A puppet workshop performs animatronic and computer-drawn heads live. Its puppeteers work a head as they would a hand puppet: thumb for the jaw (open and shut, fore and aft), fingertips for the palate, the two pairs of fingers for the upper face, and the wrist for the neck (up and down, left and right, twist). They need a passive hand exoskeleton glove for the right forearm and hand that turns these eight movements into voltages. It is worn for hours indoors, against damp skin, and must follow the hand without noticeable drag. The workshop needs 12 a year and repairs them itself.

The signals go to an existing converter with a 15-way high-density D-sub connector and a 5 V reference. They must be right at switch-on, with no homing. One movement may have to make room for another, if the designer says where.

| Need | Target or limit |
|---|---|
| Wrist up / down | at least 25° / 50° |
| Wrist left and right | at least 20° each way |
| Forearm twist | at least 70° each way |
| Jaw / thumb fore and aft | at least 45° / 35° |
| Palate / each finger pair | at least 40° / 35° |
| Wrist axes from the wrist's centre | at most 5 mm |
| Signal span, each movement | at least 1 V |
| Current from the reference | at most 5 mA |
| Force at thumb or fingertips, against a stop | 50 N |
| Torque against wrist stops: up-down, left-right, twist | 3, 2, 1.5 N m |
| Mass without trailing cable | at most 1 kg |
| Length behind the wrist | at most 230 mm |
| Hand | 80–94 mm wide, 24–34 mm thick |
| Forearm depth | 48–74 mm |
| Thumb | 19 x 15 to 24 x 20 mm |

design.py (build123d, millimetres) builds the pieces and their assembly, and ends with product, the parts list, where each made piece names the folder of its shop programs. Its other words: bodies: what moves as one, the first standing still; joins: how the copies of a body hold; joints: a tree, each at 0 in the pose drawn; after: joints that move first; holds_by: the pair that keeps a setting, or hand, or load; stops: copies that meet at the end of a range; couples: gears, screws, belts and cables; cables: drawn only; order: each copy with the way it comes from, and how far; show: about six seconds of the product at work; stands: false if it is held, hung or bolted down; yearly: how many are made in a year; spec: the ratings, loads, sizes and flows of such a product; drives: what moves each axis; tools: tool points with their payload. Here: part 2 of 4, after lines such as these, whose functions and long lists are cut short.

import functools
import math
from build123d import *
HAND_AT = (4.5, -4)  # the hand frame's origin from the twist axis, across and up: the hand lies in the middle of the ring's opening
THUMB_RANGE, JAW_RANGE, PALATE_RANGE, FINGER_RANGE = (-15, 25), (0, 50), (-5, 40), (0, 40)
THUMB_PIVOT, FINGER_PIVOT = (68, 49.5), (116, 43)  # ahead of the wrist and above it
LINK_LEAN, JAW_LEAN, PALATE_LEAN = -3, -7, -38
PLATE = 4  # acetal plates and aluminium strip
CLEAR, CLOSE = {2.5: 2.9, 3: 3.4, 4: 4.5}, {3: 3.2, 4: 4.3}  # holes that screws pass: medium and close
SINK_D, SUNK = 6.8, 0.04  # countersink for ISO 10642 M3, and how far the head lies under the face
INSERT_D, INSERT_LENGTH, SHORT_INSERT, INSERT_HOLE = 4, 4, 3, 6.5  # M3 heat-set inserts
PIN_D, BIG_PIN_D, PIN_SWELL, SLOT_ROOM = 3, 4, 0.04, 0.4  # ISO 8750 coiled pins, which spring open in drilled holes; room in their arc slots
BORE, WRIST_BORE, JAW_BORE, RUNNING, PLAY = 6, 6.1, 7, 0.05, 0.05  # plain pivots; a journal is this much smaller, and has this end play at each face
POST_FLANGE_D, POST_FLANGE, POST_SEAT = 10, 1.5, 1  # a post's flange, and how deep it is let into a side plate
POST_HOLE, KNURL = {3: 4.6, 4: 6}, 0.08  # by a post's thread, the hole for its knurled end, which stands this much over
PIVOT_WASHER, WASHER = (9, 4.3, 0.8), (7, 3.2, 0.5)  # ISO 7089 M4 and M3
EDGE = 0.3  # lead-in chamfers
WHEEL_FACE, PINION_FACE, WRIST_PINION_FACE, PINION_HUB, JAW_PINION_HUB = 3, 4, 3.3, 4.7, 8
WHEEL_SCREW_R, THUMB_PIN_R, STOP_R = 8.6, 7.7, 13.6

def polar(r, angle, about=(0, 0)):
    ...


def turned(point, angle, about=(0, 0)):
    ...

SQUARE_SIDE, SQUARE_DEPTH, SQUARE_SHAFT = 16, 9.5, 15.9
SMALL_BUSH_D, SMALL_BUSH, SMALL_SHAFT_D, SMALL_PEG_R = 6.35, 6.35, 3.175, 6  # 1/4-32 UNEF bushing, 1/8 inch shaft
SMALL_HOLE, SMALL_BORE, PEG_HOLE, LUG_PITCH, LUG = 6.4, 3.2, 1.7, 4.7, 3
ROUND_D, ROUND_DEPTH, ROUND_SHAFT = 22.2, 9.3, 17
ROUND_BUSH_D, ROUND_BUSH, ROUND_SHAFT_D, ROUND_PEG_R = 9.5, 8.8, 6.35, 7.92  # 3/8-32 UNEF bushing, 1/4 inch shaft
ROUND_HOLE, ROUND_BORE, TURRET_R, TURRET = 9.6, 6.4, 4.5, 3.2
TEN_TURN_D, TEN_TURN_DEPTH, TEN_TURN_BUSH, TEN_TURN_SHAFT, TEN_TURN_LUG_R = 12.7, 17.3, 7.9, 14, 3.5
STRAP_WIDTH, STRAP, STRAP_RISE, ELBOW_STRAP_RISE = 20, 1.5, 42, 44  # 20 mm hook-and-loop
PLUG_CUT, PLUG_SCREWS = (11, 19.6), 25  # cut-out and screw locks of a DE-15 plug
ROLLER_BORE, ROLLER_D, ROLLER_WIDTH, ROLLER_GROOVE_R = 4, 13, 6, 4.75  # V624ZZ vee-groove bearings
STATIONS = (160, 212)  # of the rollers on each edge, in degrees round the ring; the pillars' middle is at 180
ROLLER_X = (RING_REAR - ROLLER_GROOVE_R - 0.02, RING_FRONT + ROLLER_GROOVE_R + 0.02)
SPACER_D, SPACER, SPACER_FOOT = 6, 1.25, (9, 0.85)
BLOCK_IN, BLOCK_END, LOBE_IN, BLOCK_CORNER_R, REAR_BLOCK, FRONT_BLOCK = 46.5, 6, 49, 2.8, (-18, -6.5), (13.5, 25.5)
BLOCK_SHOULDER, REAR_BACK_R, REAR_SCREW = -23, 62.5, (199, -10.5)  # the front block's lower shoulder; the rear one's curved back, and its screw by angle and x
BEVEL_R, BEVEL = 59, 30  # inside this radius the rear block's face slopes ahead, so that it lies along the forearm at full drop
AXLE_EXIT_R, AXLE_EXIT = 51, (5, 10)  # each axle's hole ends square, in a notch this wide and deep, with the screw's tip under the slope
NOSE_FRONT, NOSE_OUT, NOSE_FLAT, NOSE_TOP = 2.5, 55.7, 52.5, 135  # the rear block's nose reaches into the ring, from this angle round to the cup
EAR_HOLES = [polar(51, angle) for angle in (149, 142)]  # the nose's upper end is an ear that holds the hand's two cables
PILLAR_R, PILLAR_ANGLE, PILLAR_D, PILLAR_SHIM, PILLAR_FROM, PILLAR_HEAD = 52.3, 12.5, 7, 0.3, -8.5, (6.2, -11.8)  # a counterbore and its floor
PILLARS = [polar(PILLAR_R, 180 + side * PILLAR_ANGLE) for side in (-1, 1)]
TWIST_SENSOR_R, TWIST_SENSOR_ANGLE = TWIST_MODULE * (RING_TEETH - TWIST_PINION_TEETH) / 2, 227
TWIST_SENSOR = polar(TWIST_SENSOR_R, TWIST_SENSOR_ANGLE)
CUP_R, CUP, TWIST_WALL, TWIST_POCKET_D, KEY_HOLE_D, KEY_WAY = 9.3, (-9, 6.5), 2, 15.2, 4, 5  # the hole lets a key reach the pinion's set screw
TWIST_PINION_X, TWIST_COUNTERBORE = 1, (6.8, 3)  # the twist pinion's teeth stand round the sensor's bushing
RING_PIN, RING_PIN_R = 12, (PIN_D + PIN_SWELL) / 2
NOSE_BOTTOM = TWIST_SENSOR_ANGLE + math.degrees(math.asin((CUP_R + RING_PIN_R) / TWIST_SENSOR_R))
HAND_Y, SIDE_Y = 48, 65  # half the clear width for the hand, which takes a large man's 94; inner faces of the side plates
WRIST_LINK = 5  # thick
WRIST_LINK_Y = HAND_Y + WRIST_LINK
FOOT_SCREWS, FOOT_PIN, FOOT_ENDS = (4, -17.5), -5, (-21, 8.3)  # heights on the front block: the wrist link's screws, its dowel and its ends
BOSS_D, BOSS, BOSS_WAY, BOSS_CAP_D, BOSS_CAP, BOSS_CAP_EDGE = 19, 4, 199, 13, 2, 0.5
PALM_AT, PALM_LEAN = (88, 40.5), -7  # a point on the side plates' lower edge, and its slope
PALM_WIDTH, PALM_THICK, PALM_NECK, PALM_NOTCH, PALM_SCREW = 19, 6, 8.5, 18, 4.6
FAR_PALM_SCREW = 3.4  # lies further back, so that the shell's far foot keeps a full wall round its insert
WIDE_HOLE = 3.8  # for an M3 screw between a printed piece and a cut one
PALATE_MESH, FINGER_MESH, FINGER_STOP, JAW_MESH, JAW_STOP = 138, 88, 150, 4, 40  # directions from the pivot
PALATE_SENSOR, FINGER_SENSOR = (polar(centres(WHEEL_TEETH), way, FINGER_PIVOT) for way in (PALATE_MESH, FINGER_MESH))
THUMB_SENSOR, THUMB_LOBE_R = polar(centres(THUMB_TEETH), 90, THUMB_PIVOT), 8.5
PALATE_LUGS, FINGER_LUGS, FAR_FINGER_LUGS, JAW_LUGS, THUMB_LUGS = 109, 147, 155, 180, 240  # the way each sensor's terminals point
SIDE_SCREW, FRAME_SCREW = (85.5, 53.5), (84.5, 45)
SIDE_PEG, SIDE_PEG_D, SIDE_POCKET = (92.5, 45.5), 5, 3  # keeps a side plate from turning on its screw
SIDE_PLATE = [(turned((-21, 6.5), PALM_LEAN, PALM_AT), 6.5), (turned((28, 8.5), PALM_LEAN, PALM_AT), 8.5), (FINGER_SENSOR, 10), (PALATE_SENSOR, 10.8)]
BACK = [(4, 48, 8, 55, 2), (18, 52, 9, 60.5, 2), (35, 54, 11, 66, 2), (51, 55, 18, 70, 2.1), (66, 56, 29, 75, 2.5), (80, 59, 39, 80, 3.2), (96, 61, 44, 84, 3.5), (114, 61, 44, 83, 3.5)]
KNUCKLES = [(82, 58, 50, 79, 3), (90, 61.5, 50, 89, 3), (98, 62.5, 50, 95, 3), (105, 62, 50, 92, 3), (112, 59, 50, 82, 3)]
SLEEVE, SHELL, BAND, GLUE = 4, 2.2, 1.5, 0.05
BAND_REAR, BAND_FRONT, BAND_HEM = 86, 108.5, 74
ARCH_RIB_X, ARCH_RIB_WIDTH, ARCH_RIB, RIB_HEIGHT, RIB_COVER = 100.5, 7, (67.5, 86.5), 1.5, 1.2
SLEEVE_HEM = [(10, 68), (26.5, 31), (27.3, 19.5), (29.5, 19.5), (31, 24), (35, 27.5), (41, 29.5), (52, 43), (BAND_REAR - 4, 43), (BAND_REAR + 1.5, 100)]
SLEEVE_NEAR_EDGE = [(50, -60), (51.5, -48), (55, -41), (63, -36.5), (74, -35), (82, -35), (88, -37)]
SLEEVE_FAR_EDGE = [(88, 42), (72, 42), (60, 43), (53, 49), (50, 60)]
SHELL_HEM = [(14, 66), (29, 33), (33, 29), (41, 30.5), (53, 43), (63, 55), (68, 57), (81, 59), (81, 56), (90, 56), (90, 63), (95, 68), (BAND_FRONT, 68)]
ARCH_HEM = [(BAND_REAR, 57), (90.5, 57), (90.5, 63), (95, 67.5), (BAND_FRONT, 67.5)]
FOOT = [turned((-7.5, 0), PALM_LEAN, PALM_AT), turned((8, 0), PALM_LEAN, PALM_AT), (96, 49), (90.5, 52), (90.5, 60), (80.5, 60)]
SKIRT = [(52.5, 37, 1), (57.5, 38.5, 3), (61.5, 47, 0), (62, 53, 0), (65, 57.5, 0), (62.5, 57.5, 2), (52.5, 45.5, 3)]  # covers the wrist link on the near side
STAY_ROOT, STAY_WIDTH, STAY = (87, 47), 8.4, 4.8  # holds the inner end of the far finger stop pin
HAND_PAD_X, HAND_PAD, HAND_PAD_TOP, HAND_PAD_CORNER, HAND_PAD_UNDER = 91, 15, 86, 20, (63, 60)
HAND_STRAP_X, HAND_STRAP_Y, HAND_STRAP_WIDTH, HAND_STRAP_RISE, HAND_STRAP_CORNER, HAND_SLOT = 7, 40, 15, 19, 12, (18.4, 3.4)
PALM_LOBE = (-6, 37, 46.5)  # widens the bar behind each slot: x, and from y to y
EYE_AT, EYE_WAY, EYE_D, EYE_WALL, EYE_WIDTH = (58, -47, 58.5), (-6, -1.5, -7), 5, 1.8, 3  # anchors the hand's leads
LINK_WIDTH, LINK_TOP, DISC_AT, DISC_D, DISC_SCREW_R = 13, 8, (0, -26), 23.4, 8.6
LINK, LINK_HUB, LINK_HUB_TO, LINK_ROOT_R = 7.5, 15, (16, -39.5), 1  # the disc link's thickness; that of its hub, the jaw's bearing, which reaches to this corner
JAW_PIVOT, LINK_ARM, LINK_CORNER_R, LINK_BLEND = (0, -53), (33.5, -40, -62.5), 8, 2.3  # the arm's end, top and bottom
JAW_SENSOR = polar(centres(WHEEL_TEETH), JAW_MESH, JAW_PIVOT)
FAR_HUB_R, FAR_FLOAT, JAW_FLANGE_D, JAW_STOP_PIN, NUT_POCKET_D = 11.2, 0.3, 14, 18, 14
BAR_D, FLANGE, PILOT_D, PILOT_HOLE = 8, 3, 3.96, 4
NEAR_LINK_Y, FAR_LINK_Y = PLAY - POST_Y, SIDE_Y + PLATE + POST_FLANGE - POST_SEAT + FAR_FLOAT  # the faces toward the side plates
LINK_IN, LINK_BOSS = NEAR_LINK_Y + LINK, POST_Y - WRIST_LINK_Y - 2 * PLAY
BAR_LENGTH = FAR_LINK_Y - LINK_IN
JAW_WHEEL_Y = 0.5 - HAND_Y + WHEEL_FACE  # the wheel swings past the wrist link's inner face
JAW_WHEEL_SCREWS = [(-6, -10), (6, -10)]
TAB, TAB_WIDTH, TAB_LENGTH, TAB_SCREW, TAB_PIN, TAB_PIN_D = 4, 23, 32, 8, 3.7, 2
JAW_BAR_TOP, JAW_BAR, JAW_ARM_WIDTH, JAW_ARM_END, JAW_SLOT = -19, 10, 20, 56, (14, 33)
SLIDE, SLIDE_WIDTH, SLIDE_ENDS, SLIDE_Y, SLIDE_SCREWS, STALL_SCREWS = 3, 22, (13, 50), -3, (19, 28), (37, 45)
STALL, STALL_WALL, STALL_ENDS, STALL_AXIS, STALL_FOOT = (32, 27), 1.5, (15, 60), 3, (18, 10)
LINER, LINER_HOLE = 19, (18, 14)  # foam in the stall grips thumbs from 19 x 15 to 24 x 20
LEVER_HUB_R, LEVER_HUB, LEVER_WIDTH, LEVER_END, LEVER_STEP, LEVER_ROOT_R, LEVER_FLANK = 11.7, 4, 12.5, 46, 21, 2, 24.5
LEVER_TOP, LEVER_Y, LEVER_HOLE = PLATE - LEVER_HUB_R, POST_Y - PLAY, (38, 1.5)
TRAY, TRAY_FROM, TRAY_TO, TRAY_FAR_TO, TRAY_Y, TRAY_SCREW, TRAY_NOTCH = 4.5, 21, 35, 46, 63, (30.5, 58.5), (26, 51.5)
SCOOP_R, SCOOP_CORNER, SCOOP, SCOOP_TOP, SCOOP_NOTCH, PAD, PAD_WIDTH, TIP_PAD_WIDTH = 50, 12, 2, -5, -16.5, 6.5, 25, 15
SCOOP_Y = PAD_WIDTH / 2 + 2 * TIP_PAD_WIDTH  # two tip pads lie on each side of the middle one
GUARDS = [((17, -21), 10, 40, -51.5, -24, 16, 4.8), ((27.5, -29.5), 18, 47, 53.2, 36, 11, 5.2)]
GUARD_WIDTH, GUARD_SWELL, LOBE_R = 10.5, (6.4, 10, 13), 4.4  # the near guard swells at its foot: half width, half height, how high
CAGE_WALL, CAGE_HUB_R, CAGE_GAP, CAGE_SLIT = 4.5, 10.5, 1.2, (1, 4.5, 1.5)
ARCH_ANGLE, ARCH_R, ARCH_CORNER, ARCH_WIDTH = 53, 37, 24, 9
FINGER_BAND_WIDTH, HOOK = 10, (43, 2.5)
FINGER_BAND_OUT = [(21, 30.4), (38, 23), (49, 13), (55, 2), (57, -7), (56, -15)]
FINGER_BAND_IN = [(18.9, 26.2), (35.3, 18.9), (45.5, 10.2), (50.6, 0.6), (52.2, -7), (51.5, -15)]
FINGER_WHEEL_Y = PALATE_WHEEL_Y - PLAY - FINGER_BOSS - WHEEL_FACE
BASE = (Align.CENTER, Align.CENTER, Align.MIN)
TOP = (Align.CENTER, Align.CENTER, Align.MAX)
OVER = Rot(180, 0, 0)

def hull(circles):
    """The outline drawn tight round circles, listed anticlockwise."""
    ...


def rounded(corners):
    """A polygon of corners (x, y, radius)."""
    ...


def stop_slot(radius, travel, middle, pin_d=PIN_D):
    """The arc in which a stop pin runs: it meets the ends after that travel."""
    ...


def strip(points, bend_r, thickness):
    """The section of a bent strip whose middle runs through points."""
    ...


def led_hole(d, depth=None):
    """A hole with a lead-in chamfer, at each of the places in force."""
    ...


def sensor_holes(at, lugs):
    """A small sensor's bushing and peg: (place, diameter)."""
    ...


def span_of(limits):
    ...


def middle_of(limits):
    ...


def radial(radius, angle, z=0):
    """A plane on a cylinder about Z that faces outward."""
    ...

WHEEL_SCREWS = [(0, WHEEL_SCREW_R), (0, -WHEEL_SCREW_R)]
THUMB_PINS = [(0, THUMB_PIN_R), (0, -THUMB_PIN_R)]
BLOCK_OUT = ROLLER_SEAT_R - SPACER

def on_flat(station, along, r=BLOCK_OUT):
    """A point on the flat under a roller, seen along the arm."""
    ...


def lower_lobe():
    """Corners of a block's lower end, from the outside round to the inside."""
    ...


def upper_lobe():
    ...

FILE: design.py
def cup_outline():
    with BuildSketch() as outline:
        with Locations(TWIST_SENSOR):
            Circle(CUP_R)
        Circle(NOSE_OUT, mode=Mode.INTERSECT)
    return outline.sketch


def nose_outline():
    """A band inside the ring, from the ear to the cup; each end lies along its stop pin."""
    far, tangent = 2 * NOSE_OUT, TWIST_SENSOR_R * math.cos(math.radians(NOSE_BOTTOM - TWIST_SENSOR_ANGLE))
    top, bottom = [turned((r, RING_PIN_R), NOSE_TOP) for r in (0, far)], [turned((r, -RING_PIN_R), NOSE_BOTTOM) for r in (far, tangent)]
    with BuildSketch() as outline:
        Polygon(*top, (-far, 0), *bottom, TWIST_SENSOR, align=None)
        Circle(NOSE_OUT, mode=Mode.INTERSECT)
        Rectangle(2 * NOSE_FLAT, far + 1, mode=Mode.INTERSECT)
        Circle(BLOCK_IN, mode=Mode.SUBTRACT)
        add(cup_outline())
        for near, r in ((polar(BLOCK_IN, STATIONS[1]), 6), (polar(BLOCK_IN, NOSE_TOP), 3)):
            fillet(outline.vertices().sort_by_distance((*near, 0))[0], r)
    return outline.sketch


def rear_back_outline():
    """The flats under the rear rollers, and the curved back between them."""
    first, last = STATIONS[0] + 9, STATIONS[1] - 9
    crown = polar(REAR_BACK_R / math.cos(math.radians(last - first) / 2), middle_of(STATIONS))
    with BuildSketch() as outline:
        add(rounded([(*on_flat(0, -BLOCK_END, LOBE_IN), 0), (*on_flat(0, -BLOCK_END), 0), (*on_flat(0, BLOCK_END + 2), BLOCK_CORNER_R), (*polar(REAR_BACK_R, first), 0), (*crown, 0), (*polar(REAR_BACK_R, last), 0),
                     *lower_lobe()[:2], (*polar(NOSE_OUT - 1, TWIST_SENSOR_ANGLE - 4), 0), (*on_flat(1, 0, LOBE_IN), 0), (-LOBE_IN, 0, 0)]))
        Circle(REAR_BACK_R - 0.2, mode=Mode.INTERSECT)
    return outline.sketch


def rear_block_outline():
    """Behind the ring it stops short of the ear."""
    with BuildSketch() as outline:
        add(nose_outline())
        with Locations(Rot(0, 0, STATIONS[0]) * Pos(0, -BLOCK_END)):
            Rectangle(REAR_BACK_R, REAR_BACK_R, align=(Align.MIN, Align.MAX), mode=Mode.SUBTRACT)
        add(rear_back_outline())
    return outline.sketch


FOOT_SEAT = WRIST_LINK_Y - HAND_AT[0]


def front_block_outline():
    """The wrist link's foot lies on the flat inside."""
    knee, lobe = lower_lobe()[0], (-FOOT_SEAT, (FOOT_SEAT * math.cos(math.radians(STATIONS[0])) + LOBE_IN) / math.sin(math.radians(STATIONS[0])))
    return rounded([*upper_lobe(), (-BLOCK_OUT, BLOCK_OUT * math.tan(math.radians(180 - STATIONS[0]) / 2), 0), (-BLOCK_OUT, knee[1], 1),
                    *lower_lobe(), (*on_flat(1, -3.5, LOBE_IN), 1), (-FOOT_SEAT, BLOCK_SHOULDER, 2), (*lobe, 2)])


PILLAR_SEAT_D, NOSE_HEIGHT, REAR_HEIGHT = PILLAR_D + 0.05, NOSE_FRONT - REAR_BLOCK[0], CUP[1] - REAR_BLOCK[0]
REAR_SCREW_SEAT, REAR_SCREW_TAP = radial(REAR_BACK_R - 0.2, REAR_SCREW[0], REAR_SCREW[1] - REAR_BLOCK[0]), 10
CABLE_D, EAR_HOLE_D = 3.2, 3.3
KEY_SEAT = Pos(*TWIST_SENSOR) * radial(CUP_R, KEY_WAY, TWIST_PINION_X - PINION_FACE - PINION_HUB / 2 - REAR_BLOCK[0]).location


def axle_seats(row, block):
    return [radial(BLOCK_OUT, angle, ROLLER_X[row] - block[0]) for angle in STATIONS]


def make_rear_block():
    """Z = 0 is the rear face."""
    thick = span_of(REAR_BLOCK)
    with BuildPart() as block:
        extrude(rear_block_outline(), amount=thick, dir=(0, 0, 1))
        extrude(Plane.XY.offset(thick) * nose_outline(), amount=NOSE_HEIGHT - thick, dir=(0, 0, 1))
        extrude(Plane.XY.offset(NOSE_HEIGHT) * cup_outline(), amount=REAR_HEIGHT - NOSE_HEIGHT, dir=(0, 0, 1))
        Cone(BEVEL_R, BEVEL_R - thick / math.tan(math.radians(BEVEL)), thick, align=BASE, mode=Mode.SUBTRACT)
        with Locations(Rot(0, 0, STATIONS[1]) * Pos(0, BLOCK_END)):
            Box(REAR_BACK_R, REAR_BACK_R, CUP[0] - REAR_BLOCK[0], align=Align.MIN, mode=Mode.SUBTRACT)
        with Locations(TWIST_SENSOR):
            Hole(SMALL_HOLE / 2)
            Hole(TWIST_POCKET_D / 2, REAR_HEIGHT - TWIST_WALL)
        with Locations(KEY_SEAT):
            Hole(KEY_HOLE_D / 2, CUP_R / 2)
        with Locations([(*at, NOSE_HEIGHT) for at in PILLARS]):
            led_hole(PILLAR_SEAT_D, NOSE_FRONT - PILLAR_FROM)
        with Locations(PILLARS):
            Hole(CLEAR[3] / 2)
            Hole(PILLAR_HEAD[0] / 2, PILLAR_HEAD[1] - REAR_BLOCK[0])
        with Locations([(*at, NOSE_HEIGHT) for at in EAR_HOLES]):
            led_hole(EAR_HOLE_D)
        with BuildSketch():
            with Locations([Rot(0, 0, angle) * Pos(AXLE_EXIT_R - AXLE_EXIT[0], 0) for angle in STATIONS]):
                SlotOverall(2 * AXLE_EXIT[0], AXLE_EXIT[0])
        extrude(amount=AXLE_EXIT[1], mode=Mode.SUBTRACT)
        with Locations(axle_seats(0, REAR_BLOCK)):
            Hole(4 / 2, BLOCK_OUT - BLOCK_IN)
        with Locations(REAR_SCREW_SEAT):
            Hole(3 / 2, REAR_SCREW_TAP)
    return block.part


FOOT_FACE = radial(BLOCK_OUT, 180, span_of(FRONT_BLOCK) / 2)


def make_front_block():
    with BuildPart() as block:
        extrude(front_block_outline(), amount=span_of(FRONT_BLOCK), dir=(0, 0, 1))
        with Locations(PILLARS):
            Hole(CLOSE[3] / 2)
        with Locations(axle_seats(1, FRONT_BLOCK)):
            Hole(4 / 2, BLOCK_OUT - BLOCK_IN)
        with Locations(FOOT_FACE):
            with Locations([(0, z) for z in FOOT_SCREWS]):
                Hole(CLOSE[3] / 2, BLOCK_OUT - BLOCK_IN)
            with Locations((0, FOOT_PIN)):
                Hole(BIG_PIN_D / 2, BLOCK_OUT - BLOCK_IN)
    return block.part


# ================================================================ hand frame
FINGER_STOP_AT = polar(STOP_R, FINGER_STOP, FINGER_PIVOT)
# The disc link swings back against the boss, and forward against a nose on the palm bar.
BOSS_AT = polar((DISC_D + BOSS_D) / 2, BOSS_WAY, turned(DISC_AT, LINK_LEAN + THUMB_RANGE[0], THUMB_PIVOT))
FOOT_TAPS, FOOT_DOWEL = [(middle_of(FRONT_BLOCK), z - HAND_AT[1]) for z in FOOT_SCREWS], (middle_of(FRONT_BLOCK), FOOT_PIN - HAND_AT[1])
PALM_TAP = 6.5


def wrist_link_outline():
    """From its foot on the front block, behind the boss and over the cross bar, to the near finger stop pin."""
    (rear, front), (low, high) = FRONT_BLOCK, (z - HAND_AT[1] for z in FOOT_ENDS)
    under = [(rear + 0.5, low, 3), (front - 0.5, low, 3), (front - 0.5, -4.5, 1.5), (42, 4, 6), (55, 30, 12), (72, 41, 15), (*turned((-5, 0), PALM_LEAN, PALM_AT), 0), (*turned((9, 0), PALM_LEAN, PALM_AT), 2)]
    over = [(108, 47, 0), (108, 53, 0), (92, 53, 3), (88, 58, 3), (64, 55, 6), (43, 30, 0), (28.5, high, 4), (rear + 0.5, high, 3)]
    with BuildSketch() as outline:
        add(rounded(under + over))
        with Locations(FINGER_PIVOT):
            Circle(CAGE_HUB_R + 0.4, mode=Mode.SUBTRACT)
    return outline.sketch


def make_wrist_link():
    """The hand frame's spine. Two screws and a dowel hold its foot; the swing post, two screws and the stop pin tie it to the near side plate. Z = 0 is the face toward the hand."""
    with BuildPart() as link:
        extrude(wrist_link_outline(), amount=WRIST_LINK, dir=(0, 0, 1))
        with Locations(*FOOT_TAPS, BOSS_AT, SIDE_SCREW):
            Hole(3 / 2)
        for at, d in ((FOOT_DOWEL, BIG_PIN_D), (FINGER_STOP_AT, PIN_D)):
            with Locations((*at, WRIST_LINK)):
                led_hole(d)
        with Locations([Pos(*at) * OVER for at in (THUMB_PIVOT, FRAME_SCREW)]):
            CounterSinkHole(CLEAR[3] / 2, SINK_D / 2, counter_sink_angle=90)
        with Locations(PALM_TAP_SEAT):
            Hole(3 / 2, PALM_TAP)
    return link.part


PALM_TAP_SEAT = Pos(*turned((PALM_SCREW, 0), PALM_LEAN, PALM_AT), WRIST_LINK / 2) * Rot(0, 0, PALM_LEAN) * Rot(90, 0, 0)


def boss_outline():
    with BuildSketch() as outline:
        Circle(BOSS_D / 2)
        Circle(CLEAR[3] / 2, mode=Mode.SUBTRACT)
    return outline.sketch


def make_boss():
    """The buffer that ends the thumb's swing backward."""
    with BuildPart() as boss:
        extrude(boss_outline(), amount=BOSS, dir=(0, 0, 1))
    return boss.part


def make_boss_cap():
    with BuildPart() as cap:
        Cylinder(BOSS_CAP_D / 2, BOSS_CAP, align=BASE)
        chamfer(cap.edges().sort_by(Axis.Z)[-1], BOSS_CAP_EDGE)
        with Locations((0, 0, BOSS_CAP)):
            CounterSinkHole(CLEAR[3] / 2, SINK_D / 2, counter_sink_angle=90)
    return cap.part


def dome(rows, inset=0.0):
    """A smooth solid through arched sections, inset from the rows; its sides run straight down to a flat bottom."""
    sections = []
    for k, (x, half, widest, top, fullness) in enumerate(rows):
        before, after = rows[max(k - 1, 0)], rows[min(k + 1, len(rows) - 1)]
        a, b = half - inset, top - widest - inset * math.hypot(1, (after[3] - before[3]) / (after[0] - before[0]))
        points = []
        for angle in range(0, 181, 15):
            c, s = polar(1, angle)
            reach = (abs(c) ** fullness + abs(s) ** fullness) ** (-1 / fullness)
            points.append(Vector(x, a * c * reach, widest + b * s * reach))
        feet = [points[-1], Vector(x, -a, -inset - 4), Vector(x, a, -inset - 4), points[0]]
        crown = Edge.make_spline(points, tangents=[(0, 0, 1), (0, 0, -1)], parameters=list(range(len(points))))
        sections.append(Wire([crown, *(Edge.make_line(p, q) for p, q in zip(feet, feet[1:]))]))
    return Solid.make_loft(sections)


@functools.cache
def back(inset):
    return dome(BACK, inset)


@functools.cache
def knuckles(inset):
    return dome(KNUCKLES, inset)


def above(hem):
    """All that lies over a hem line, seen from the side."""
    with BuildPart() as room:
        with BuildSketch(Plane.XZ):
            Polygon(*hem, (hem[-1][0], 110), (hem[0][0], 110), align=None)
        extrude(amount=80, both=True)
    return room.part


def sleeve_plan():
    """The sleeve from above: it narrows to a tongue that runs to the knuckle band."""
    with BuildPart() as room:
        with BuildSketch():
            with BuildLine():
                Spline(*SLEEVE_NEAR_EDGE)
                Line(SLEEVE_NEAR_EDGE[-1], SLEEVE_FAR_EDGE[0])
                Spline(*SLEEVE_FAR_EDGE)
                Polyline(SLEEVE_FAR_EDGE[-1], (0, SLEEVE_FAR_EDGE[-1][1]), (0, SLEEVE_NEAR_EDGE[0][1]), SLEEVE_NEAR_EDGE[0])
            make_face()
        extrude(amount=100)
    return room.part


def make_sleeve():
    with BuildPart() as sleeve:
        add(back(0))
        add(above(SLEEVE_HEM), mode=Mode.INTERSECT)
        add(sleeve_plan(), mode=Mode.INTERSECT)
        add(back(SLEEVE - GLUE), mode=Mode.SUBTRACT)
    return sleeve.part


def arch_rib(room=0.0):
    """The rib on each side of the knuckle arch, seen from the side, with room round it."""
    low, high = ARCH_RIB
    with BuildSketch(Plane.XZ) as outline:
        add(rounded([(ARCH_RIB_X + side * (ARCH_RIB_WIDTH / 2 + room), z, r) for side, z, r in ((-1, low, 0), (1, low, 0), (1, high + room, 3 + room), (-1, high + room, 3 + room))]))
    return outline.sketch


def arch_ribs(out=0.0, room=0.0):
    """The ribs, or what lies this far outside their crowns and flanks."""
    with BuildPart() as ribs:
        add(knuckles(-RIB_HEIGHT - out))
        extrude(arch_rib(room), amount=SIDE_Y + PLATE, both=True, mode=Mode.INTERSECT)
    return ribs.part


def make_knuckle_band():
    with BuildPart() as band:
        add(knuckles(-BAND - GLUE))
        add(arch_ribs(BAND + GLUE, RIB_COVER))
        add(above([(BAND_REAR, BAND_HEM), (BAND_FRONT, BAND_HEM)]), mode=Mode.INTERSECT)
        add(knuckles(-GLUE), mode=Mode.SUBTRACT)
        add(arch_ribs(GLUE, GLUE), mode=Mode.SUBTRACT)
    return band.part


def to_near(y, at=(0, 0), turn=0):
    """Places a flat piece across the hand, with its z toward the little finger's side."""
    return Pos(at[0], y, at[1]) * Rot(90, 0, 0) * Rot(0, 0, turn)


def to_far(y, at=(0, 0), turn=0):
    """The same, turned over: its z points to the thumb's side."""
    return to_near(y, at, turn) * Rot(180, 0, 0)


PALM = Pos(PALM_AT[0], 0, PALM_AT[1]) * Rot(0, -PALM_LEAN, 0)
PALM_SCREWS = [(PALM_SCREW, -HAND_Y - WRIST_LINK / 2), (FAR_PALM_SCREW, (HAND_Y + SIDE_Y) / 2)]  # into the wrist link, and into the far foot
# Mouths of the shell's threaded inserts, facing outward: wrist link, far side plate, palm bar.
INSERT_SEATS = [to_far(-WRIST_LINK_Y, FRAME_SCREW), to_far(SIDE_Y, SIDE_SCREW), PALM * Pos(*PALM_SCREWS[1]) * OVER]
DISC_AHEAD = turned(turned(DISC_AT, LINK_LEAN + THUMB_RANGE[1], (THUMB_PIVOT[0] - PALM_AT[0], THUMB_PIVOT[1] - PALM_AT[1])), -PALM_LEAN)
PALM_NOSE = DISC_AHEAD[0] + math.sqrt((DISC_D / 2) ** 2 - (DISC_AHEAD[1] + PALM_THICK) ** 2)


def stay_outline():
    """An arm from the shell's far foot to the stop pin, cut back for the cage's hub."""
    with BuildSketch() as outline:
        add(hull([(STAY_ROOT, STAY_WIDTH / 2), (FINGER_STOP_AT, STAY_WIDTH / 2)]))
        with Locations(FINGER_PIVOT):
            Circle(CAGE_HUB_R + 0.4, mode=Mode.SUBTRACT)
        with Locations(FINGER_STOP_AT):
            Circle((PIN_D + 0.3) / 2, mode=Mode.SUBTRACT)
    return outline.sketch


def hand_pad_outline():
    """Seen along the arm."""
    (middle, ends), half = HAND_PAD_UNDER, HAND_Y
    with BuildSketch() as outline:
        with BuildLine():
            FilletPolyline((-half, ends), (-half, HAND_PAD_TOP), (half, HAND_PAD_TOP), (half, ends), radius=HAND_PAD_CORNER)
            ThreePointArc((half, ends), (0, middle), (-half, ends))
        make_face()
    return outline.sketch


def make_hand_pad():
    with BuildPart() as pad:
        extrude(hand_pad_outline(), amount=HAND_PAD, dir=(0, 0, 1))
    return pad.part


def make_hand_shell():
    """The hood over the back of the hand, with the knuckle arch, a foot for each side plate and an eye for the leads."""
    eye = Plane(EYE_AT, x_dir=(EYE_WAY[2], 0, -EYE_WAY[0]), z_dir=EYE_WAY)
    with BuildPart() as arch:
        add(knuckles(0))
        add(above(ARCH_HEM), mode=Mode.INTERSECT)
    with BuildPart() as shell:
        add(back(SLEEVE))
        add(above(SHELL_HEM), mode=Mode.INTERSECT)
        add(arch.part)
        add(arch_ribs())
        extrude(Plane.XZ.offset(WRIST_LINK_Y + SHELL) * rounded(SKIRT), amount=WRIST_LINK + 4 * SHELL, dir=(0, 1, 0))
        extrude(eye * hull([((0, 0), EYE_D / 2 + EYE_WALL), ((-EYE_D, 0), EYE_D / 2)]), amount=EYE_WIDTH / 2, both=True)
        with Locations(eye):
            Hole(EYE_D / 2, EYE_WIDTH)
        add(back(SLEEVE + SHELL), mode=Mode.SUBTRACT)
        extrude(Plane.YZ.offset(HAND_PAD_X) * hand_pad_outline(), amount=HAND_PAD, dir=(1, 0, 0), mode=Mode.SUBTRACT)
        extrude(Plane.XZ * offset(wrist_link_outline(), 0.3, mode=Mode.PRIVATE), amount=WRIST_LINK_Y, dir=(0, -1, 0), mode=Mode.SUBTRACT)
        for side, inner in ((1, WRIST_LINK_Y), (-1, HAND_Y)):
            with BuildSketch(Plane.XZ.offset(side * SIDE_Y)):
                Polygon(*FOOT, align=None)
            extrude(amount=side * (inner - SIDE_Y))
            with BuildSketch(Plane.XZ.offset(side * SIDE_Y)):
                with Locations(SIDE_PEG):
                    Circle(SIDE_PEG_D / 2)
            extrude(amount=side * (SIDE_POCKET - 0.5))
        extrude(Plane.XZ.offset(-HAND_Y) * stay_outline(), amount=STAY, dir=(0, 1, 0))
        with Locations(INSERT_SEATS):
            Hole(INSERT_D / 2, INSERT_HOLE)
        with Locations(to_near(-SIDE_Y, SIDE_SCREW)):
            Hole(WIDE_HOLE / 2, SIDE_Y - WRIST_LINK_Y)
    return shell.part


POST_HOLES, POST_SEAT_D = [(FINGER_PIVOT, POST_HOLE[4]), (THUMB_PIVOT, POST_HOLE[3])], POST_FLANGE_D + 0.1
NEAR_PLATE_HOLES = [*sensor_holes(PALATE_SENSOR, PALATE_LUGS), *sensor_holes(FINGER_SENSOR, FINGER_LUGS)]
FAR_PLATE_HOLES = [*sensor_holes(THUMB_SENSOR, THUMB_LUGS), *sensor_holes(FINGER_SENSOR, FAR_FINGER_LUGS)]
SIDE_POCKETS = [(FINGER_STOP_AT, PIN_D), (SIDE_PEG, SIDE_PEG_D + 0.3)]


def post_seat(face, d):
    """The recess for a post's flange and the hole for its knurled end; face looks out of the plate."""
    with Locations(face):
        Hole(POST_SEAT_D / 2, POST_SEAT)
        with Locations((0, 0, -POST_SEAT)):
            led_hole(d)


def make_near_side_plate():
    """Z = 0 is the face toward the hand."""
    with BuildPart() as plate:
        extrude(hull(SIDE_PLATE), amount=PLATE, dir=(0, 0, 1))
        for at, d in NEAR_PLATE_HOLES:
            with Locations(at):
                Hole(d / 2)
        for at, d in SIDE_POCKETS:
            with Locations(at):
                Hole(d / 2, SIDE_POCKET)
        for at, d in POST_HOLES:
            post_seat(Pos(*at) * OVER, d)
        with Locations((*SIDE_SCREW, PLATE)):
            CounterSinkHole(CLEAR[3] / 2, SINK_D / 2, counter_sink_angle=90)
    return plate.part


def far_plate_outline():
    with BuildSketch() as outline:
        add(hull(SIDE_PLATE))
        add(hull([(THUMB_PIVOT, THUMB_LOBE_R - 1), (THUMB_SENSOR, THUMB_LOBE_R)]))
        fillet([v for v in outline.vertices() if THUMB_PIVOT[0] + 2 < v.X < THUMB_PIVOT[0] + 12 and THUMB_PIVOT[1] < v.Y < THUMB_SENSOR[1] - 3], 3)
    return outline.sketch


def make_far_side_plate():
    """Z = 0 is the face toward the hand; the lobe carries the thumb sensor."""
    with BuildPart() as plate:
        extrude(far_plate_outline(), amount=PLATE, dir=(0, 0, -1))
        for at, d in FAR_PLATE_HOLES:
            with Locations(at):
                Hole(d / 2)
        for at, d in SIDE_POCKETS:
            with Locations(at):
                Hole(d / 2, SIDE_POCKET)
        post_seat(Pos(*FINGER_PIVOT), POST_HOLE[4])
        post_seat(Pos(*THUMB_PIVOT, -PLATE) * OVER, POST_HOLE[3])
        with Locations(Pos(*SIDE_SCREW, -PLATE) * OVER):
            CounterSinkHole(CLEAR[3] / 2, SINK_D / 2, counter_sink_angle=90)
    return plate.part


def palm_bar_outline():
    end, notch, (lobe, lobe_from, lobe_to) = SIDE_Y + PLATE, SIDE_Y - PALM_NOTCH, PALM_LOBE
    far = [(PALM_WIDTH, notch, 2), (PALM_NECK, notch, 2), (PALM_NECK, SIDE_Y, 2), (PALM_WIDTH, SIDE_Y, 1), (PALM_WIDTH, end, 1), (0, end, 1),
           (0, SIDE_Y, 1.6), (PALM_NOSE, SIDE_Y, 0.5), (PALM_NOSE, -LINK_IN, 0.5), (0, -LINK_IN, 1.6), (0, lobe_to, 1.6), (lobe, lobe_to, 3), (lobe, lobe_from, 4), (0, lobe_from + lobe, 4)]
    return rounded(far + [(x, -y, r) for x, y, r in far[::-1]])


def hand_slot(side):
    with BuildSketch() as slot:
        with Locations((HAND_STRAP_X, side * (HAND_STRAP_Y + HAND_SLOT[1] / 2))):
            SlotOverall(*HAND_SLOT)
    return slot.sketch


def make_palm_bar():
    """Ties the side plates under the hand; the notches clear the wheels, and the near nose stops the thumb's swing."""
    with BuildPart() as bar:
        with BuildSketch():
            add(palm_bar_outline())
            add([hand_slot(side) for side in (-1, 1)], mode=Mode.SUBTRACT)
        extrude(amount=PALM_THICK)
        with Locations(PALM_SCREWS):
            Hole(WIDE_HOLE / 2)
    return bar.part


def make_hand_strap():
    """Goes over the hand and down through both slots; its ends hook on each other under the bar."""
    with BuildPart() as strap:
        with BuildSketch():
            for out, mode in ((STRAP, Mode.ADD), (0, Mode.SUBTRACT)):
                y, low, high = HAND_STRAP_Y + out, -PALM_THICK - out, HAND_STRAP_RISE + out
                add(rounded([(-y, low, out), (y, low, out), (y, high, HAND_STRAP_CORNER + out), (-y, high, HAND_STRAP_CORNER + out)]), mode=mode)
        extrude(amount=HAND_STRAP_WIDTH / 2, both=True)
    return strap.part


# ================================================================ thumb swing and jaw
DISC_SCREWS = [polar(DISC_SCREW_R, angle, DISC_AT) for angle in (0, 90, 180, 270)]
JAW_STOP_AT = polar(STOP_R, JAW_STOP, JAW_PIVOT)
DISC_HOLES = [(at, CLEAR[2.5]) for at in DISC_SCREWS]

DISC_LINK_HOLES = [*sensor_holes(JAW_SENSOR, JAW_LUGS), *DISC_HOLES]
JAW_STOP_FLOOR = JAW_WHEEL_Y - 0.1 - JAW_STOP_PIN - NEAR_LINK_Y  # what is left under the stop pin


def disc_link_outline():
    half, (end, top, bottom) = LINK_WIDTH / 2, LINK_ARM
    with BuildSketch() as outline:
        add(rounded([(-half, LINK_TOP, 1), (-half, bottom, 6), (end, bottom, LINK_CORNER_R), (end, top, LINK_CORNER_R), (half, top, LINK_BLEND), (half, LINK_TOP, 1)]))
        with Locations(DISC_AT):
            Circle(DISC_D / 2)
        fillet([v for v in outline.vertices() if abs(abs(v.X) - half) < 0.01 and abs(math.dist((v.X, v.Y), DISC_AT) - DISC_D / 2) < 0.01], LINK_BLEND)
    return outline.sketch


def make_disc_link():
    """Hangs between the near side plate and the wrist link, and carries the jaw's bearing and sensor; z = 0 is the outer face."""
    (x, y), corner = LINK_HUB_TO, (Align.MAX, Align.MAX, Align.MAX)
    with BuildPart() as steps:
        with Locations((x, y, -LINK)):
            Box(2 * x, 2 * x, LINK_HUB - LINK, align=corner)
        with Locations((0, y, -LINK)):
            Box(6 * x, -4 * y, LINK, align=BASE)
        fillet(steps.edges().filter_by(Axis.X).sort_by_distance((0, y, -LINK))[0], LINK_ROOT_R)
    with BuildPart() as link:
        extrude(disc_link_outline(), amount=LINK_HUB, dir=(0, 0, -1))
        add(steps.part, mode=Mode.INTERSECT)
        Cylinder(POST_FLANGE_D / 2, LINK_BOSS, align=TOP)
        for at, d in DISC_LINK_HOLES:
            with Locations(at):
                Hole(d / 2)
        led_hole(BORE)
        for at, d, face in ((DISC_AT, PILOT_HOLE, LINK), (JAW_PIVOT, JAW_BORE, LINK_HUB)):
            with Locations(Pos(*at, -face) * OVER):
                led_hole(d)
        with Locations((*JAW_STOP_AT, -LINK_HUB)):
            Hole(BIG_PIN_D / 2, LINK_HUB - JAW_STOP_FLOOR)
        with Locations((*JAW_SENSOR, -LINK)):
            Hole(NUT_POCKET_D / 2, LINK - PLATE)
    return link.part


def far_link_outline():
    return hull([(DISC_AT, DISC_D / 2), ((0, 0), FAR_HUB_R)])


def make_far_link():
    with BuildPart() as link:
        extrude(far_link_outline(), amount=PLATE, dir=(0, 0, 1))
        for at, d in [*DISC_HOLES, *[(at, PIN_D) for at in THUMB_PINS]]:
            with Locations(at):
                Hole(d / 2)
        for at, d in (((0, 0), BORE), (DISC_AT, PILOT_HOLE)):
            with Locations((*at, PLATE)):
                led_hole(d)
    return link.part


def make_cross_bar():
    """Lies in the fork of the thumb and swings both links as one."""
    with BuildPart() as bar:
        Cylinder(BAR_D / 2, BAR_LENGTH)
        with Locations([(0, 0, side * (BAR_LENGTH - FLANGE) / 2) for side in (-1, 1)]):
            Cylinder(DISC_D / 2, FLANGE)
        with Locations((0, 0, (LINK - PLATE) / 2)):
            Cylinder(PILOT_D / 2, BAR_LENGTH + LINK + PLATE)
        ends = bar.edges().filter_by(GeomType.CIRCLE).group_by(Axis.Z)
        chamfer(ends[0] + ends[-1], EDGE)
        with PolarLocations(DISC_SCREW_R, len(DISC_SCREWS)):
            Hole(2.5 / 2)
    return bar.part


TAB_SCREWS, TAB_PINS = ([(side * x, JAW_BAR_TOP - JAW_BAR / 2) for side in (-1, 1)] for x in (TAB_SCREW, TAB_PIN))


def jaw_tab_outline():
    half = TAB_WIDTH / 2
    return hull([((0, 0), half), ((1 - half, 1 - TAB_LENGTH), 1), ((half - 1, 1 - TAB_LENGTH), 1)])


def make_jaw_tab():
    with BuildPart() as tab:
        extrude(jaw_tab_outline(), amount=TAB, dir=(0, 0, 1))
        for places, d in ((JAW_WHEEL_SCREWS, 3), (TAB_SCREWS, CLEAR[3]), (TAB_PINS, TAB_PIN_D)):
            with Locations(places):
                Hole(d / 2)
        with Locations((0, 0, TAB)):
            led_hole(JAW_BORE)
    return tab.part


JAW_BAR_Y, JAW_BAR_TAP, TAB_PIN_LENGTH, TAB_PIN_HOLE = JAW_WHEEL_Y + TAB, 12, 10, 6.5


def jaw_bar_outline():
    half, arm = TAB_WIDTH / 2, JAW_ARM_WIDTH / 2
    return rounded([(-half, JAW_BAR_Y, 0), (half, JAW_BAR_Y, 0), (half, -arm, 6), (JAW_ARM_END, -arm, arm - 1), (JAW_ARM_END, arm, arm - 1), (-half, arm, 12)])


def jaw_slot():
    with BuildSketch() as slot:
        with Locations((middle_of(JAW_SLOT), 0)):
            SlotCenterToCenter(span_of(JAW_SLOT), CLEAR[3])
    return slot.sketch


def make_jaw_bar():
    """Reaches in under the thumb; the slot sets the stall to the thumb's length."""
    with BuildPart() as bar:
        with BuildSketch():
            add(jaw_bar_outline())
            add(jaw_slot(), mode=Mode.SUBTRACT)
        extrude(amount=JAW_BAR)
        with Locations([to_near(JAW_BAR_Y, (x, JAW_BAR / 2)) for x, _ in TAB_SCREWS]):
            Hole(3 / 2, JAW_BAR_TAP)
        with Locations([to_near(JAW_BAR_Y, (x, JAW_BAR / 2)) for x, _ in TAB_PINS]):
            Hole(TAB_PIN_D / 2, TAB_PIN_HOLE)
    return bar.part


def slide_outline():
    with BuildSketch() as outline:
        with Locations((middle_of(SLIDE_ENDS), SLIDE_Y)):
            RectangleRounded(span_of(SLIDE_ENDS), SLIDE_WIDTH, 5)
    return outline.sketch


def make_thumb_slide():
    with BuildPart() as slide:
        extrude(slide_outline(), amount=SLIDE, dir=(0, 0, 1))
        with Locations([(x, 0) for x in SLIDE_SCREWS]):
            Hole(3 / 2)
        with Locations([Pos(x, 0) * Rot(180, 0, 0) for x in STALL_SCREWS]):
            CounterSinkHole(CLEAR[3] / 2, SINK_D / 2, counter_sink_angle=90)
    return slide.part


STALL_SEAT, STALL_BORE = JAW_BAR_TOP + SLIDE, [size - 2 * STALL_WALL for size in STALL]
LINER_FRONT = STALL_ENDS[1] - STALL[1] / 2


def thimble(wide, high, nose):
    """A solid of oval section that is rounded off at its nose."""
    with BuildPart() as body:
        with BuildSketch(Plane.YZ.offset(STALL_ENDS[0])):
            with Locations((0, STALL_AXIS)):
                SlotOverall(wide, high)
        extrude(amount=nose - STALL_ENDS[0])
        fillet(body.faces().sort_by(Axis.X)[-1].edges(), high / 2 - 0.5)
    return body.part


def make_thumb_stall():
    """A thimble, so that the thumb both opens and shuts the jaw and draws the swing back."""
    with BuildPart() as stall:
        with Locations((middle_of(STALL_SCREWS), 0, STALL_SEAT)):
            Box(*STALL_FOOT, STALL_AXIS - STALL_SEAT - STALL[1] / 4, align=BASE)
        fillet(stall.edges().filter_by(Axis.Z), 3)
        add(thimble(*STALL, STALL_ENDS[1]))
        add(thimble(*STALL_BORE, STALL_ENDS[1] - STALL_WALL), mode=Mode.SUBTRACT)
        with Locations([(x, 0, STALL_SEAT) for x in STALL_SCREWS]):
            Hole(INSERT_D / 2, INSERT_LENGTH + 1.5)
    return stall.part


def liner_outline():
    with BuildSketch() as outline:
        SlotOverall(*[size - 2 * GLUE for size in STALL_BORE])
        SlotOverall(*LINER_HOLE, mode=Mode.SUBTRACT)
    return outline.sketch


def make_stall_liner():
    with BuildPart() as liner:
        extrude(liner_outline(), amount=LINER, dir=(0, 0, 1))
    return liner.part


# ================================================================ palate and fingers
PALATE_WHEEL_TURN, FINGER_WHEEL_TURN = FINGER_STOP - middle_of(PALATE_RANGE), FINGER_STOP - middle_of(FINGER_RANGE)
LEVER_PINS = [turned(at, PALATE_WHEEL_TURN - PALATE_LEAN) for at in WHEEL_SCREWS]
CAGE_INSERTS = [turned(at, FINGER_WHEEL_TURN) for at in WHEEL_SCREWS]


def lever_outline():
    """A hub, and a bar that leaves it along its lower tangent; the flank between them is straight."""
    foot = (LEVER_FLANK, LEVER_TOP)
    angle = math.degrees(math.atan2(foot[1], foot[0]) + math.acos(LEVER_HUB_R / math.hypot(*foot)))
    with BuildSketch() as outline:
        with BuildLine():
            hub = CenterArc((0, 0), LEVER_HUB_R, angle, 270 - angle)
            Polyline(hub @ 1, (LEVER_END, -LEVER_HUB_R), (LEVER_END, LEVER_TOP), foot, hub @ 0)
        make_face()
        fillet(outline.vertices().group_by(Axis.X)[-1], 1.5)
        fillet(outline.vertices().sort_by_distance((*foot, 0))[0], 3.5)
    return outline.sketch


FAR_LEVER_SLOT = (STOP_R, span_of(PALATE_RANGE), PALATE_WHEEL_TURN - PALATE_LEAN, PIN_D)


def far_lever_outline():
    """With a lobe for a stop slot of its own, so that both levers share a bite."""
    radius, travel, middle, _ = FAR_LEVER_SLOT
    with BuildSketch() as outline:
        add(lever_outline())
        add(hull([((0, 0), LEVER_HUB_R), *[(polar(radius, middle + k * travel / 2), LOBE_R) for k in (-1, 0, 1)]]))
    return outline.sketch


def palate_lever(outline, side, holes=(), slot=None):
    """Z = 0 is the face toward the side plate; the bar widens inward, through a radius, once it is clear of the wheels."""
    with BuildPart() as step:
        with Locations((LEVER_STEP, 0, side * (LEVER_HUB + LEVER_WIDTH))):
            Box(4 * LEVER_STEP, 4 * LEVER_STEP, 2 * LEVER_WIDTH, align=(Align.MAX, Align.CENTER, Align.CENTER))
        fillet(step.edges().filter_by(Axis.Y), LEVER_ROOT_R)
    with BuildPart() as lever:
        extrude(outline, amount=LEVER_WIDTH, dir=(0, 0, side))
        add(step.part, mode=Mode.SUBTRACT)
        with Locations(OVER if side > 0 else Location()):
            led_hole(BORE)
        for at, d in holes:
            with Locations(at):
                Hole(d / 2)
        if slot:
            extrude(stop_slot(*slot), amount=LEVER_HUB, dir=(0, 0, side), mode=Mode.SUBTRACT)
        with Locations(Pos(TRAY_SCREW[0], LEVER_TOP, side * (LEVER_Y - TRAY_SCREW[1])) * Rot(90, 0, 0)):
            Hole(INSERT_D / 2, PLATE + 1)
    return lever.part


NEAR_LEVER_HOLES = [*[(at, PIN_D) for at in LEVER_PINS], ((LEVER_HOLE[0], LEVER_TOP - PLATE / 2), LEVER_HOLE[1])]


def make_near_palate_lever():
    return palate_lever(lever_outline(), -1, NEAR_LEVER_HOLES)


def make_far_palate_lever():
    return palate_lever(far_lever_outline(), 1, slot=FAR_LEVER_SLOT)


def scoop_outline(inset, top=SCOOP_TOP):
    """The room in the palate's scoop, inset from its outside, in the lever's frame."""
    r, floor = SCOOP_R - inset, LEVER_TOP + inset
    with BuildSketch() as outline:
        Circle(r)
        with Locations((TRAY_TO - 4, floor)):
            Rectangle(SCOOP_R, SCOOP_R, align=Align.MIN, mode=Mode.INTERSECT)
        fillet(outline.vertices().sort_by_distance((r, floor, 0))[0], SCOOP_CORNER - inset)
        with Locations(Rot(0, 0, -PALATE_LEAN) * Pos(0, top)):
            Rectangle(3 * SCOOP_R, SCOOP_R, align=(Align.CENTER, Align.MIN), mode=Mode.SUBTRACT)
    return outline.sketch


def curl(plane, low, high, outer, inner, corner, width, thick):
    """A band that rises at y = outer and curls over to y = inner; plane's x is across the hand."""
    side = math.copysign(thick / 2, outer)
    with BuildPart() as band:
        extrude(plane * strip([(outer - side, low), (outer - side, high - thick / 2), (inner, high - thick / 2)], corner - thick, thick), amount=width / 2, both=True)
        fillet([e for e in band.edges() if e.length > 1.1 * thick and abs(abs(plane.to_local_coords(e.center()).Z) - width / 2) < 0.01], 1)
    return band.part


def leaning(at, angle):
    """A plane across the hand through a point of the side view; its y rises at that angle."""
    return Plane((at[0], 0, at[1]), x_dir=(0, 1, 0), z_dir=(polar(1, angle - 90)[0], 0, polar(1, angle - 90)[1]))


def make_palate_tray():
    """Bridges the two levers; the fingertips lie in its scoop, and the outer two lift it by the guards."""
    x, y = TRAY_NOTCH
    plan = [(TRAY_FROM, -y, 1), (x, -y, 0), (x, -TRAY_Y, 2), (TRAY_TO, -TRAY_Y, 2), (TRAY_TO, SCOOP_Y + 0.5, 0), (TRAY_FAR_TO, SCOOP_Y + 0.5, 2), (TRAY_FAR_TO, TRAY_Y, 4),
            (x, TRAY_Y, 2), (x, y, 0), (TRAY_FROM, y, 1)]
    with BuildPart() as tray:
        for foot, lean, height, outer, inner, corner, thick in GUARDS:
            add(curl(leaning(turned(foot, -PALATE_LEAN), 90 - lean - PALATE_LEAN), -8, height, outer, inner, corner, GUARD_WIDTH, thick))
        foot, lean, _, outer, _, _, thick = GUARDS[0]
        with BuildSketch(Plane.XZ.offset(-outer)):
            with Locations(polar(GUARD_SWELL[2], 90 - lean - PALATE_LEAN, turned(foot, -PALATE_LEAN))):
                Ellipse(*GUARD_SWELL[:2], rotation=-lean - PALATE_LEAN)
        extrude(amount=-thick)
        split(bisect_by=Plane.XY.offset(LEVER_TOP + 1))
        extrude(Plane.XY.offset(LEVER_TOP) * rounded(plan), amount=TRAY, dir=(0, 0, 1))
        extrude(Plane.XZ * scoop_outline(0), amount=SCOOP_Y, both=True)
        extrude(Plane.XZ * scoop_outline(SCOOP), amount=SCOOP_Y + 0.2, both=True, mode=Mode.SUBTRACT)
        with Locations(Rot(0, PALATE_LEAN, 0) * Pos(SCOOP_R, 0, SCOOP_NOTCH)):  # clears the cages' tips
            Box(SCOOP_R / 2, PAD_WIDTH, SCOOP_R, align=BASE, mode=Mode.SUBTRACT)
        with Locations([(TRAY_SCREW[0], side * TRAY_SCREW[1], LEVER_TOP) for side in (-1, 1)]):
            Hole(WIDE_HOLE / 2, TRAY + 1)
    return tray.part


def pad_outline(top):
    with BuildSketch() as outline:
        add(scoop_outline(SCOOP, top))
        add(scoop_outline(SCOOP + PAD), mode=Mode.SUBTRACT)
    return outline.sketch


def make_tip_pad():
    with BuildPart() as pad:
        extrude(pad_outline(SCOOP_TOP), amount=TIP_PAD_WIDTH, dir=(0, 0, 1))
    return pad.part


def make_middle_pad():
    with BuildPart() as pad:
        extrude(pad_outline(SCOOP_NOTCH), amount=PAD_WIDTH, dir=(0, 0, 1))
    return pad.part


def finger_cage(side):
    """Half an arch over two fingers, and a band along the inner one that hooks under its tip."""
    face, low, arch = side * FINGER_WHEEL_Y, FINGER_BAND_OUT[-1], leaning((0, 0), ARCH_ANGLE)
    with BuildPart() as band:
        with BuildSketch(Plane.XZ.offset(-side * (CAGE_GAP + 0.2))):
            with BuildLine():
                Spline(*FINGER_BAND_OUT)
                Spline(*FINGER_BAND_IN)
                Line(FINGER_BAND_OUT[0], FINGER_BAND_IN[0])
                Line(FINGER_BAND_OUT[-1], FINGER_BAND_IN[-1])
            make_face()
        extrude(amount=FINGER_BAND_WIDTH, dir=(0, side, 0))
        fillet([e for e in band.edges() if e.length > 2 * FINGER_BAND_WIDTH], 1)
    with BuildPart() as cage:
        add(curl(arch, CAGE_HUB_R - 4, ARCH_R, side * (HAND_Y + CAGE_WALL), side * CAGE_GAP, ARCH_CORNER, ARCH_WIDTH, CAGE_WALL))
        add(band.part)
        with Locations(arch.location * Pos(side * (CAGE_GAP + FINGER_BAND_WIDTH / 2), ARCH_R, -ARCH_WIDTH / 5)):
            Box(CAGE_SLIT[1], 2 * CAGE_SLIT[2], CAGE_SLIT[0], mode=Mode.SUBTRACT)
        with Locations((low[0] - 2, side * (CAGE_GAP + 0.2 + FINGER_BAND_WIDTH / 2), low[1])):
            Box(low[0] - 2 - HOOK[0], FINGER_BAND_WIDTH - 2.4, HOOK[1], align=(Align.MAX, Align.CENTER, Align.MIN))
        with BuildSketch(Plane.XZ.offset(-face)):
            Circle(CAGE_HUB_R)
            with Locations(CAGE_INSERTS):
                Circle(INSERT_D)
        extrude(amount=FINGER_WHEEL_Y - HAND_Y, dir=(0, -side, 0))
        with Locations(to_near(face)):
            Hole(PIVOT_WASHER[0] / 2 + 0.3, 2 * CAGE_WALL)
            with Locations(CAGE_INSERTS):
                Hole(INSERT_D / 2, 2 * CAGE_WALL)
    return cage.part


def make_near_finger_cage():
    return finger_cage(-1)


def make_far_finger_cage():
    return finger_cage(1)


# ================================================================ bought parts
def socket(part, across, top, depth):
    with BuildPart() as screw:
        add(part)
        with BuildSketch(Plane.XY.offset(top)):
            RegularPolygon(across / 2, 6, major_radius=False)
        extrude(amount=-depth, mode=Mode.SUBTRACT)
    return screw.part


@functools.cache
def button_screw(d, length):
    """ISO 7380."""
    head_d, head, key = {2.5: (4.7, 1.4, 1.5), 3: (5.7, 1.65, 2), 4: (7.6, 2.2, 2.5)}[d]
    with BuildPart() as screw:
        with BuildSketch(Plane.XZ):
            with BuildLine():
                Polyline((0.4 * d, head), (0, head), (0, -length), (d / 2, -length), (d / 2, 0), (head_d / 2, 0), (head_d / 2, 0.15 * head))
                RadiusArc((head_d / 2, 0.15 * head), (0.4 * d, head), -0.6 * head_d)
            make_face()
        revolve(axis=Axis.Z)
    return socket(screw.part, key, head, 0.6 * head)


@functools.cache
def sunk_screw(length):
    """ISO 10642 M3."""
    with BuildPart() as screw:
        Cylinder(3 / 2, length, align=TOP)
        Cone(3 / 2, 6.72 / 2, 1.86, align=TOP)
    return socket(screw.part, 2, 0, 1.2)


def grub_screw(length):
    """ISO 4026 M3."""
    with BuildPart() as screw:
        Cylinder(3 / 2, length, align=TOP)
        chamfer(screw.edges().sort_by(Axis.Z)[0], 0.35)
    return socket(screw.part, 1.5, 0, 1.2)


@functools.cache
def spring_pin(d, length):
    """ISO 8750, as it sits in its hole."""
    with BuildPart() as pin:
        Cylinder((d + PIN_SWELL) / 2, length, align=BASE)
        chamfer(pin.edges().filter_by(GeomType.CIRCLE), EDGE)
        Hole(0.3 * d)
    return pin.part


def make_roller():
    """The outer ring of a vee-groove bearing, with its sunk shields."""
    r, depth, middle, bore, rim = ROLLER_D / 2, ROLLER_D / 2 - ROLLER_GROOVE_R, ROLLER_WIDTH / 2, SPACER_D / 2 + 0.4, ROLLER_GROOVE_R + 0.5
    half = [(bore, EDGE), (rim, EDGE), (rim, 0), (r, 0), (r, middle - depth)]
    with BuildPart() as roller:
        with BuildSketch(Plane.XZ):
            Polygon(*half, (ROLLER_GROOVE_R, middle), *[(x, ROLLER_WIDTH - z) for x, z in half[::-1]], align=None)
        revolve(axis=Axis.Z)
    return roller.part


def hex_nut(across, thick, d):
    with BuildPart() as nut:
        with BuildSketch():
            RegularPolygon(across / 2, 6, major_radius=False)
            Circle(d / 2, mode=Mode.SUBTRACT)
        extrude(amount=thick)
    return nut.part


SHAFT_INSIDE, ROTOR, LUG_Z = 4, (9, 2), 2 - SQUARE_DEPTH


def spindle(d, length, play=0.0):
    """A sensor's shaft with the rotor that locates it; with play, the room that they turn in."""
    with BuildPart() as shaft:
        with Locations((0, 0, -SHAFT_INSIDE - play)):
            Cylinder(d / 2 + play, length + SHAFT_INSIDE + play, align=BASE)
            Cylinder(ROTOR[0] / 2 + 10 * play, ROTOR[1] + 2 * play, align=BASE)
    return shaft.part


def make_square_sensor():
    """Z = 0 is the mounting face; the terminals and the peg lie toward +X."""
    half = SQUARE_SIDE / 2
    with BuildPart() as sensor:
        Box(SQUARE_SIDE, SQUARE_SIDE, SQUARE_DEPTH, align=TOP)
        fillet(sensor.edges().filter_by(Axis.Z), 1)
        chamfer(sensor.faces().sort_by(Axis.Z)[0].edges(), EDGE)
        with BuildSketch(Plane.XY.offset(-SQUARE_DEPTH / 2)):
            Rectangle(2 * SQUARE_SIDE, 2 * SQUARE_SIDE)
            RectangleRounded(SQUARE_SIDE - 0.6, SQUARE_SIDE - 0.6, 0.7, mode=Mode.SUBTRACT)
        extrude(amount=0.4, mode=Mode.SUBTRACT)
        for corner in (-1, 1):
            with Locations((corner * (half - 2), corner * (half - 2), -SQUARE_DEPTH)):
                Cylinder(1.1, 0.5, align=TOP)
            with Locations((corner * (half - 2), -corner * (half - 2), -SQUARE_DEPTH)):
                Hole(0.9, 0.8)
        with BuildSketch(Plane.XY.offset(-SQUARE_DEPTH)):  # the relief moulded into the back
            RectangleRounded(SQUARE_SIDE - 3, SQUARE_SIDE - 3, 1)
            with GridLocations(SQUARE_SIDE - 4, SQUARE_SIDE - 4, 2, 2):
                Circle(2.4, mode=Mode.SUBTRACT)
            Circle(SQUARE_SIDE / 5, mode=Mode.SUBTRACT)
        extrude(amount=0.25, mode=Mode.SUBTRACT)
        with Locations([(half, k * LUG_PITCH, LUG_Z) for k in (-1, 0, 1)]):
            Box(2 * LUG, 2, 0.5)
        with Locations((SMALL_PEG_R, 0)):
            Cylinder(0.75, 1.5, align=BASE)
        Cylinder(SMALL_BUSH_D / 2, SMALL_BUSH, align=BASE)
        add(spindle(SMALL_SHAFT_D, SMALL_BUSH, 0.02), mode=Mode.SUBTRACT)
    return sensor.part


TURRETS = [polar(TURRET_R, angle) for angle in (135, 0, -135)]


def make_round_sensor():
    with BuildPart() as sensor:
        Cylinder(ROUND_D / 2, ROUND_DEPTH, align=TOP)
        chamfer(sensor.edges().sort_by(Axis.Z)[0], 0.7)
        with Locations((0, 0, -ROUND_DEPTH)):
            Hole(ROUND_D / 2 - 2, 0.3)
        with Locations([(*at, 0.3 - ROUND_DEPTH) for at in TURRETS]):
            Cylinder(0.6, TURRET, align=TOP)
            with Locations((0, 0, -0.4), (0, 0, -TURRET)):
                Cylinder(1.1, 0.6)
        with Locations((ROUND_PEG_R, 0)):
            Cylinder(1.56 / 2, 1.6, align=BASE)
        Cylinder(ROUND_BUSH_D / 2, ROUND_BUSH, align=BASE)
        add(spindle(ROUND_SHAFT_D, ROUND_BUSH, 0.02), mode=Mode.SUBTRACT)
    return sensor.part


TEN_TURN_LUGS = [polar(TEN_TURN_LUG_R, angle) for angle in (0, 120, 240)]


def make_ten_turn_sensor():
    with BuildPart() as sensor:
        Cylinder(TEN_TURN_D / 2, TEN_TURN_DEPTH, align=TOP)
        chamfer(sensor.edges().sort_by(Axis.Z)[0], 1)
        with Locations([(*at, -TEN_TURN_DEPTH) for at in TEN_TURN_LUGS]):
            Cylinder(0.5, 2, align=TOP)
        Cylinder(SMALL_BUSH_D / 2, TEN_TURN_BUSH, align=BASE)
        add(spindle(SMALL_SHAFT_D, TEN_TURN_BUSH, 0.02), mode=Mode.SUBTRACT)
    return sensor.part


def sensor_shaft(d, length):
    with BuildPart() as shaft:
        add(spindle(d, length))
        chamfer(shaft.edges().sort_by(Axis.Z)[-1], 0.4)
        with Locations((0, 0, length)):
            Box(0.8, 2 * d, 0.8, align=TOP, mode=Mode.SUBTRACT)
    return shaft.part


PLUG_BACK = 12


def make_plug():
    """DE-15 plug: z = 0 is the back of its flange, and the shell points to +Z."""
    with BuildPart() as plug:
        with BuildSketch():
            RectangleRounded(12.5, 30.8, 1)
            with GridLocations(0, PLUG_SCREWS, 1, 2):
                Circle(3.1 / 2, mode=Mode.SUBTRACT)
        extrude(amount=1)
        with BuildSketch():
            RectangleRounded(10.6, 19.2, 2.2)
        extrude(amount=-PLUG_BACK)
        shell = rounded([(-4.5, -8.9, 2.5), (4.5, -7.4, 2.5), (4.5, 7.4, 2.5), (-4.5, 8.9, 2.5)])
        extrude(shell, amount=7, dir=(0, 0, 1))
        offset_shell = rounded([(-4, -8.3, 2), (4, -7, 2), (4, 7, 2), (-4, 8.3, 2)])
        extrude(Plane.XY.offset(1.5) * offset_shell, amount=6, dir=(0, 0, 1), mode=Mode.SUBTRACT)
        with Locations((0, 0, 1)):
            with GridLocations(2, 2.3, 3, 5):
                Cylinder(0.4, 5.5, align=BASE)
    return plug.part


SCREW_LOCK = (4.75, 4.8, 6)  # across flats, high, length of the stud


def make_screw_lock():
    with BuildPart() as lock:
        add(hex_nut(*SCREW_LOCK[:2], 2.85))
        Cylinder(3 / 2, 0.8, align=BASE)
        Cylinder(3 / 2, SCREW_LOCK[2], align=TOP)
    return lock.part
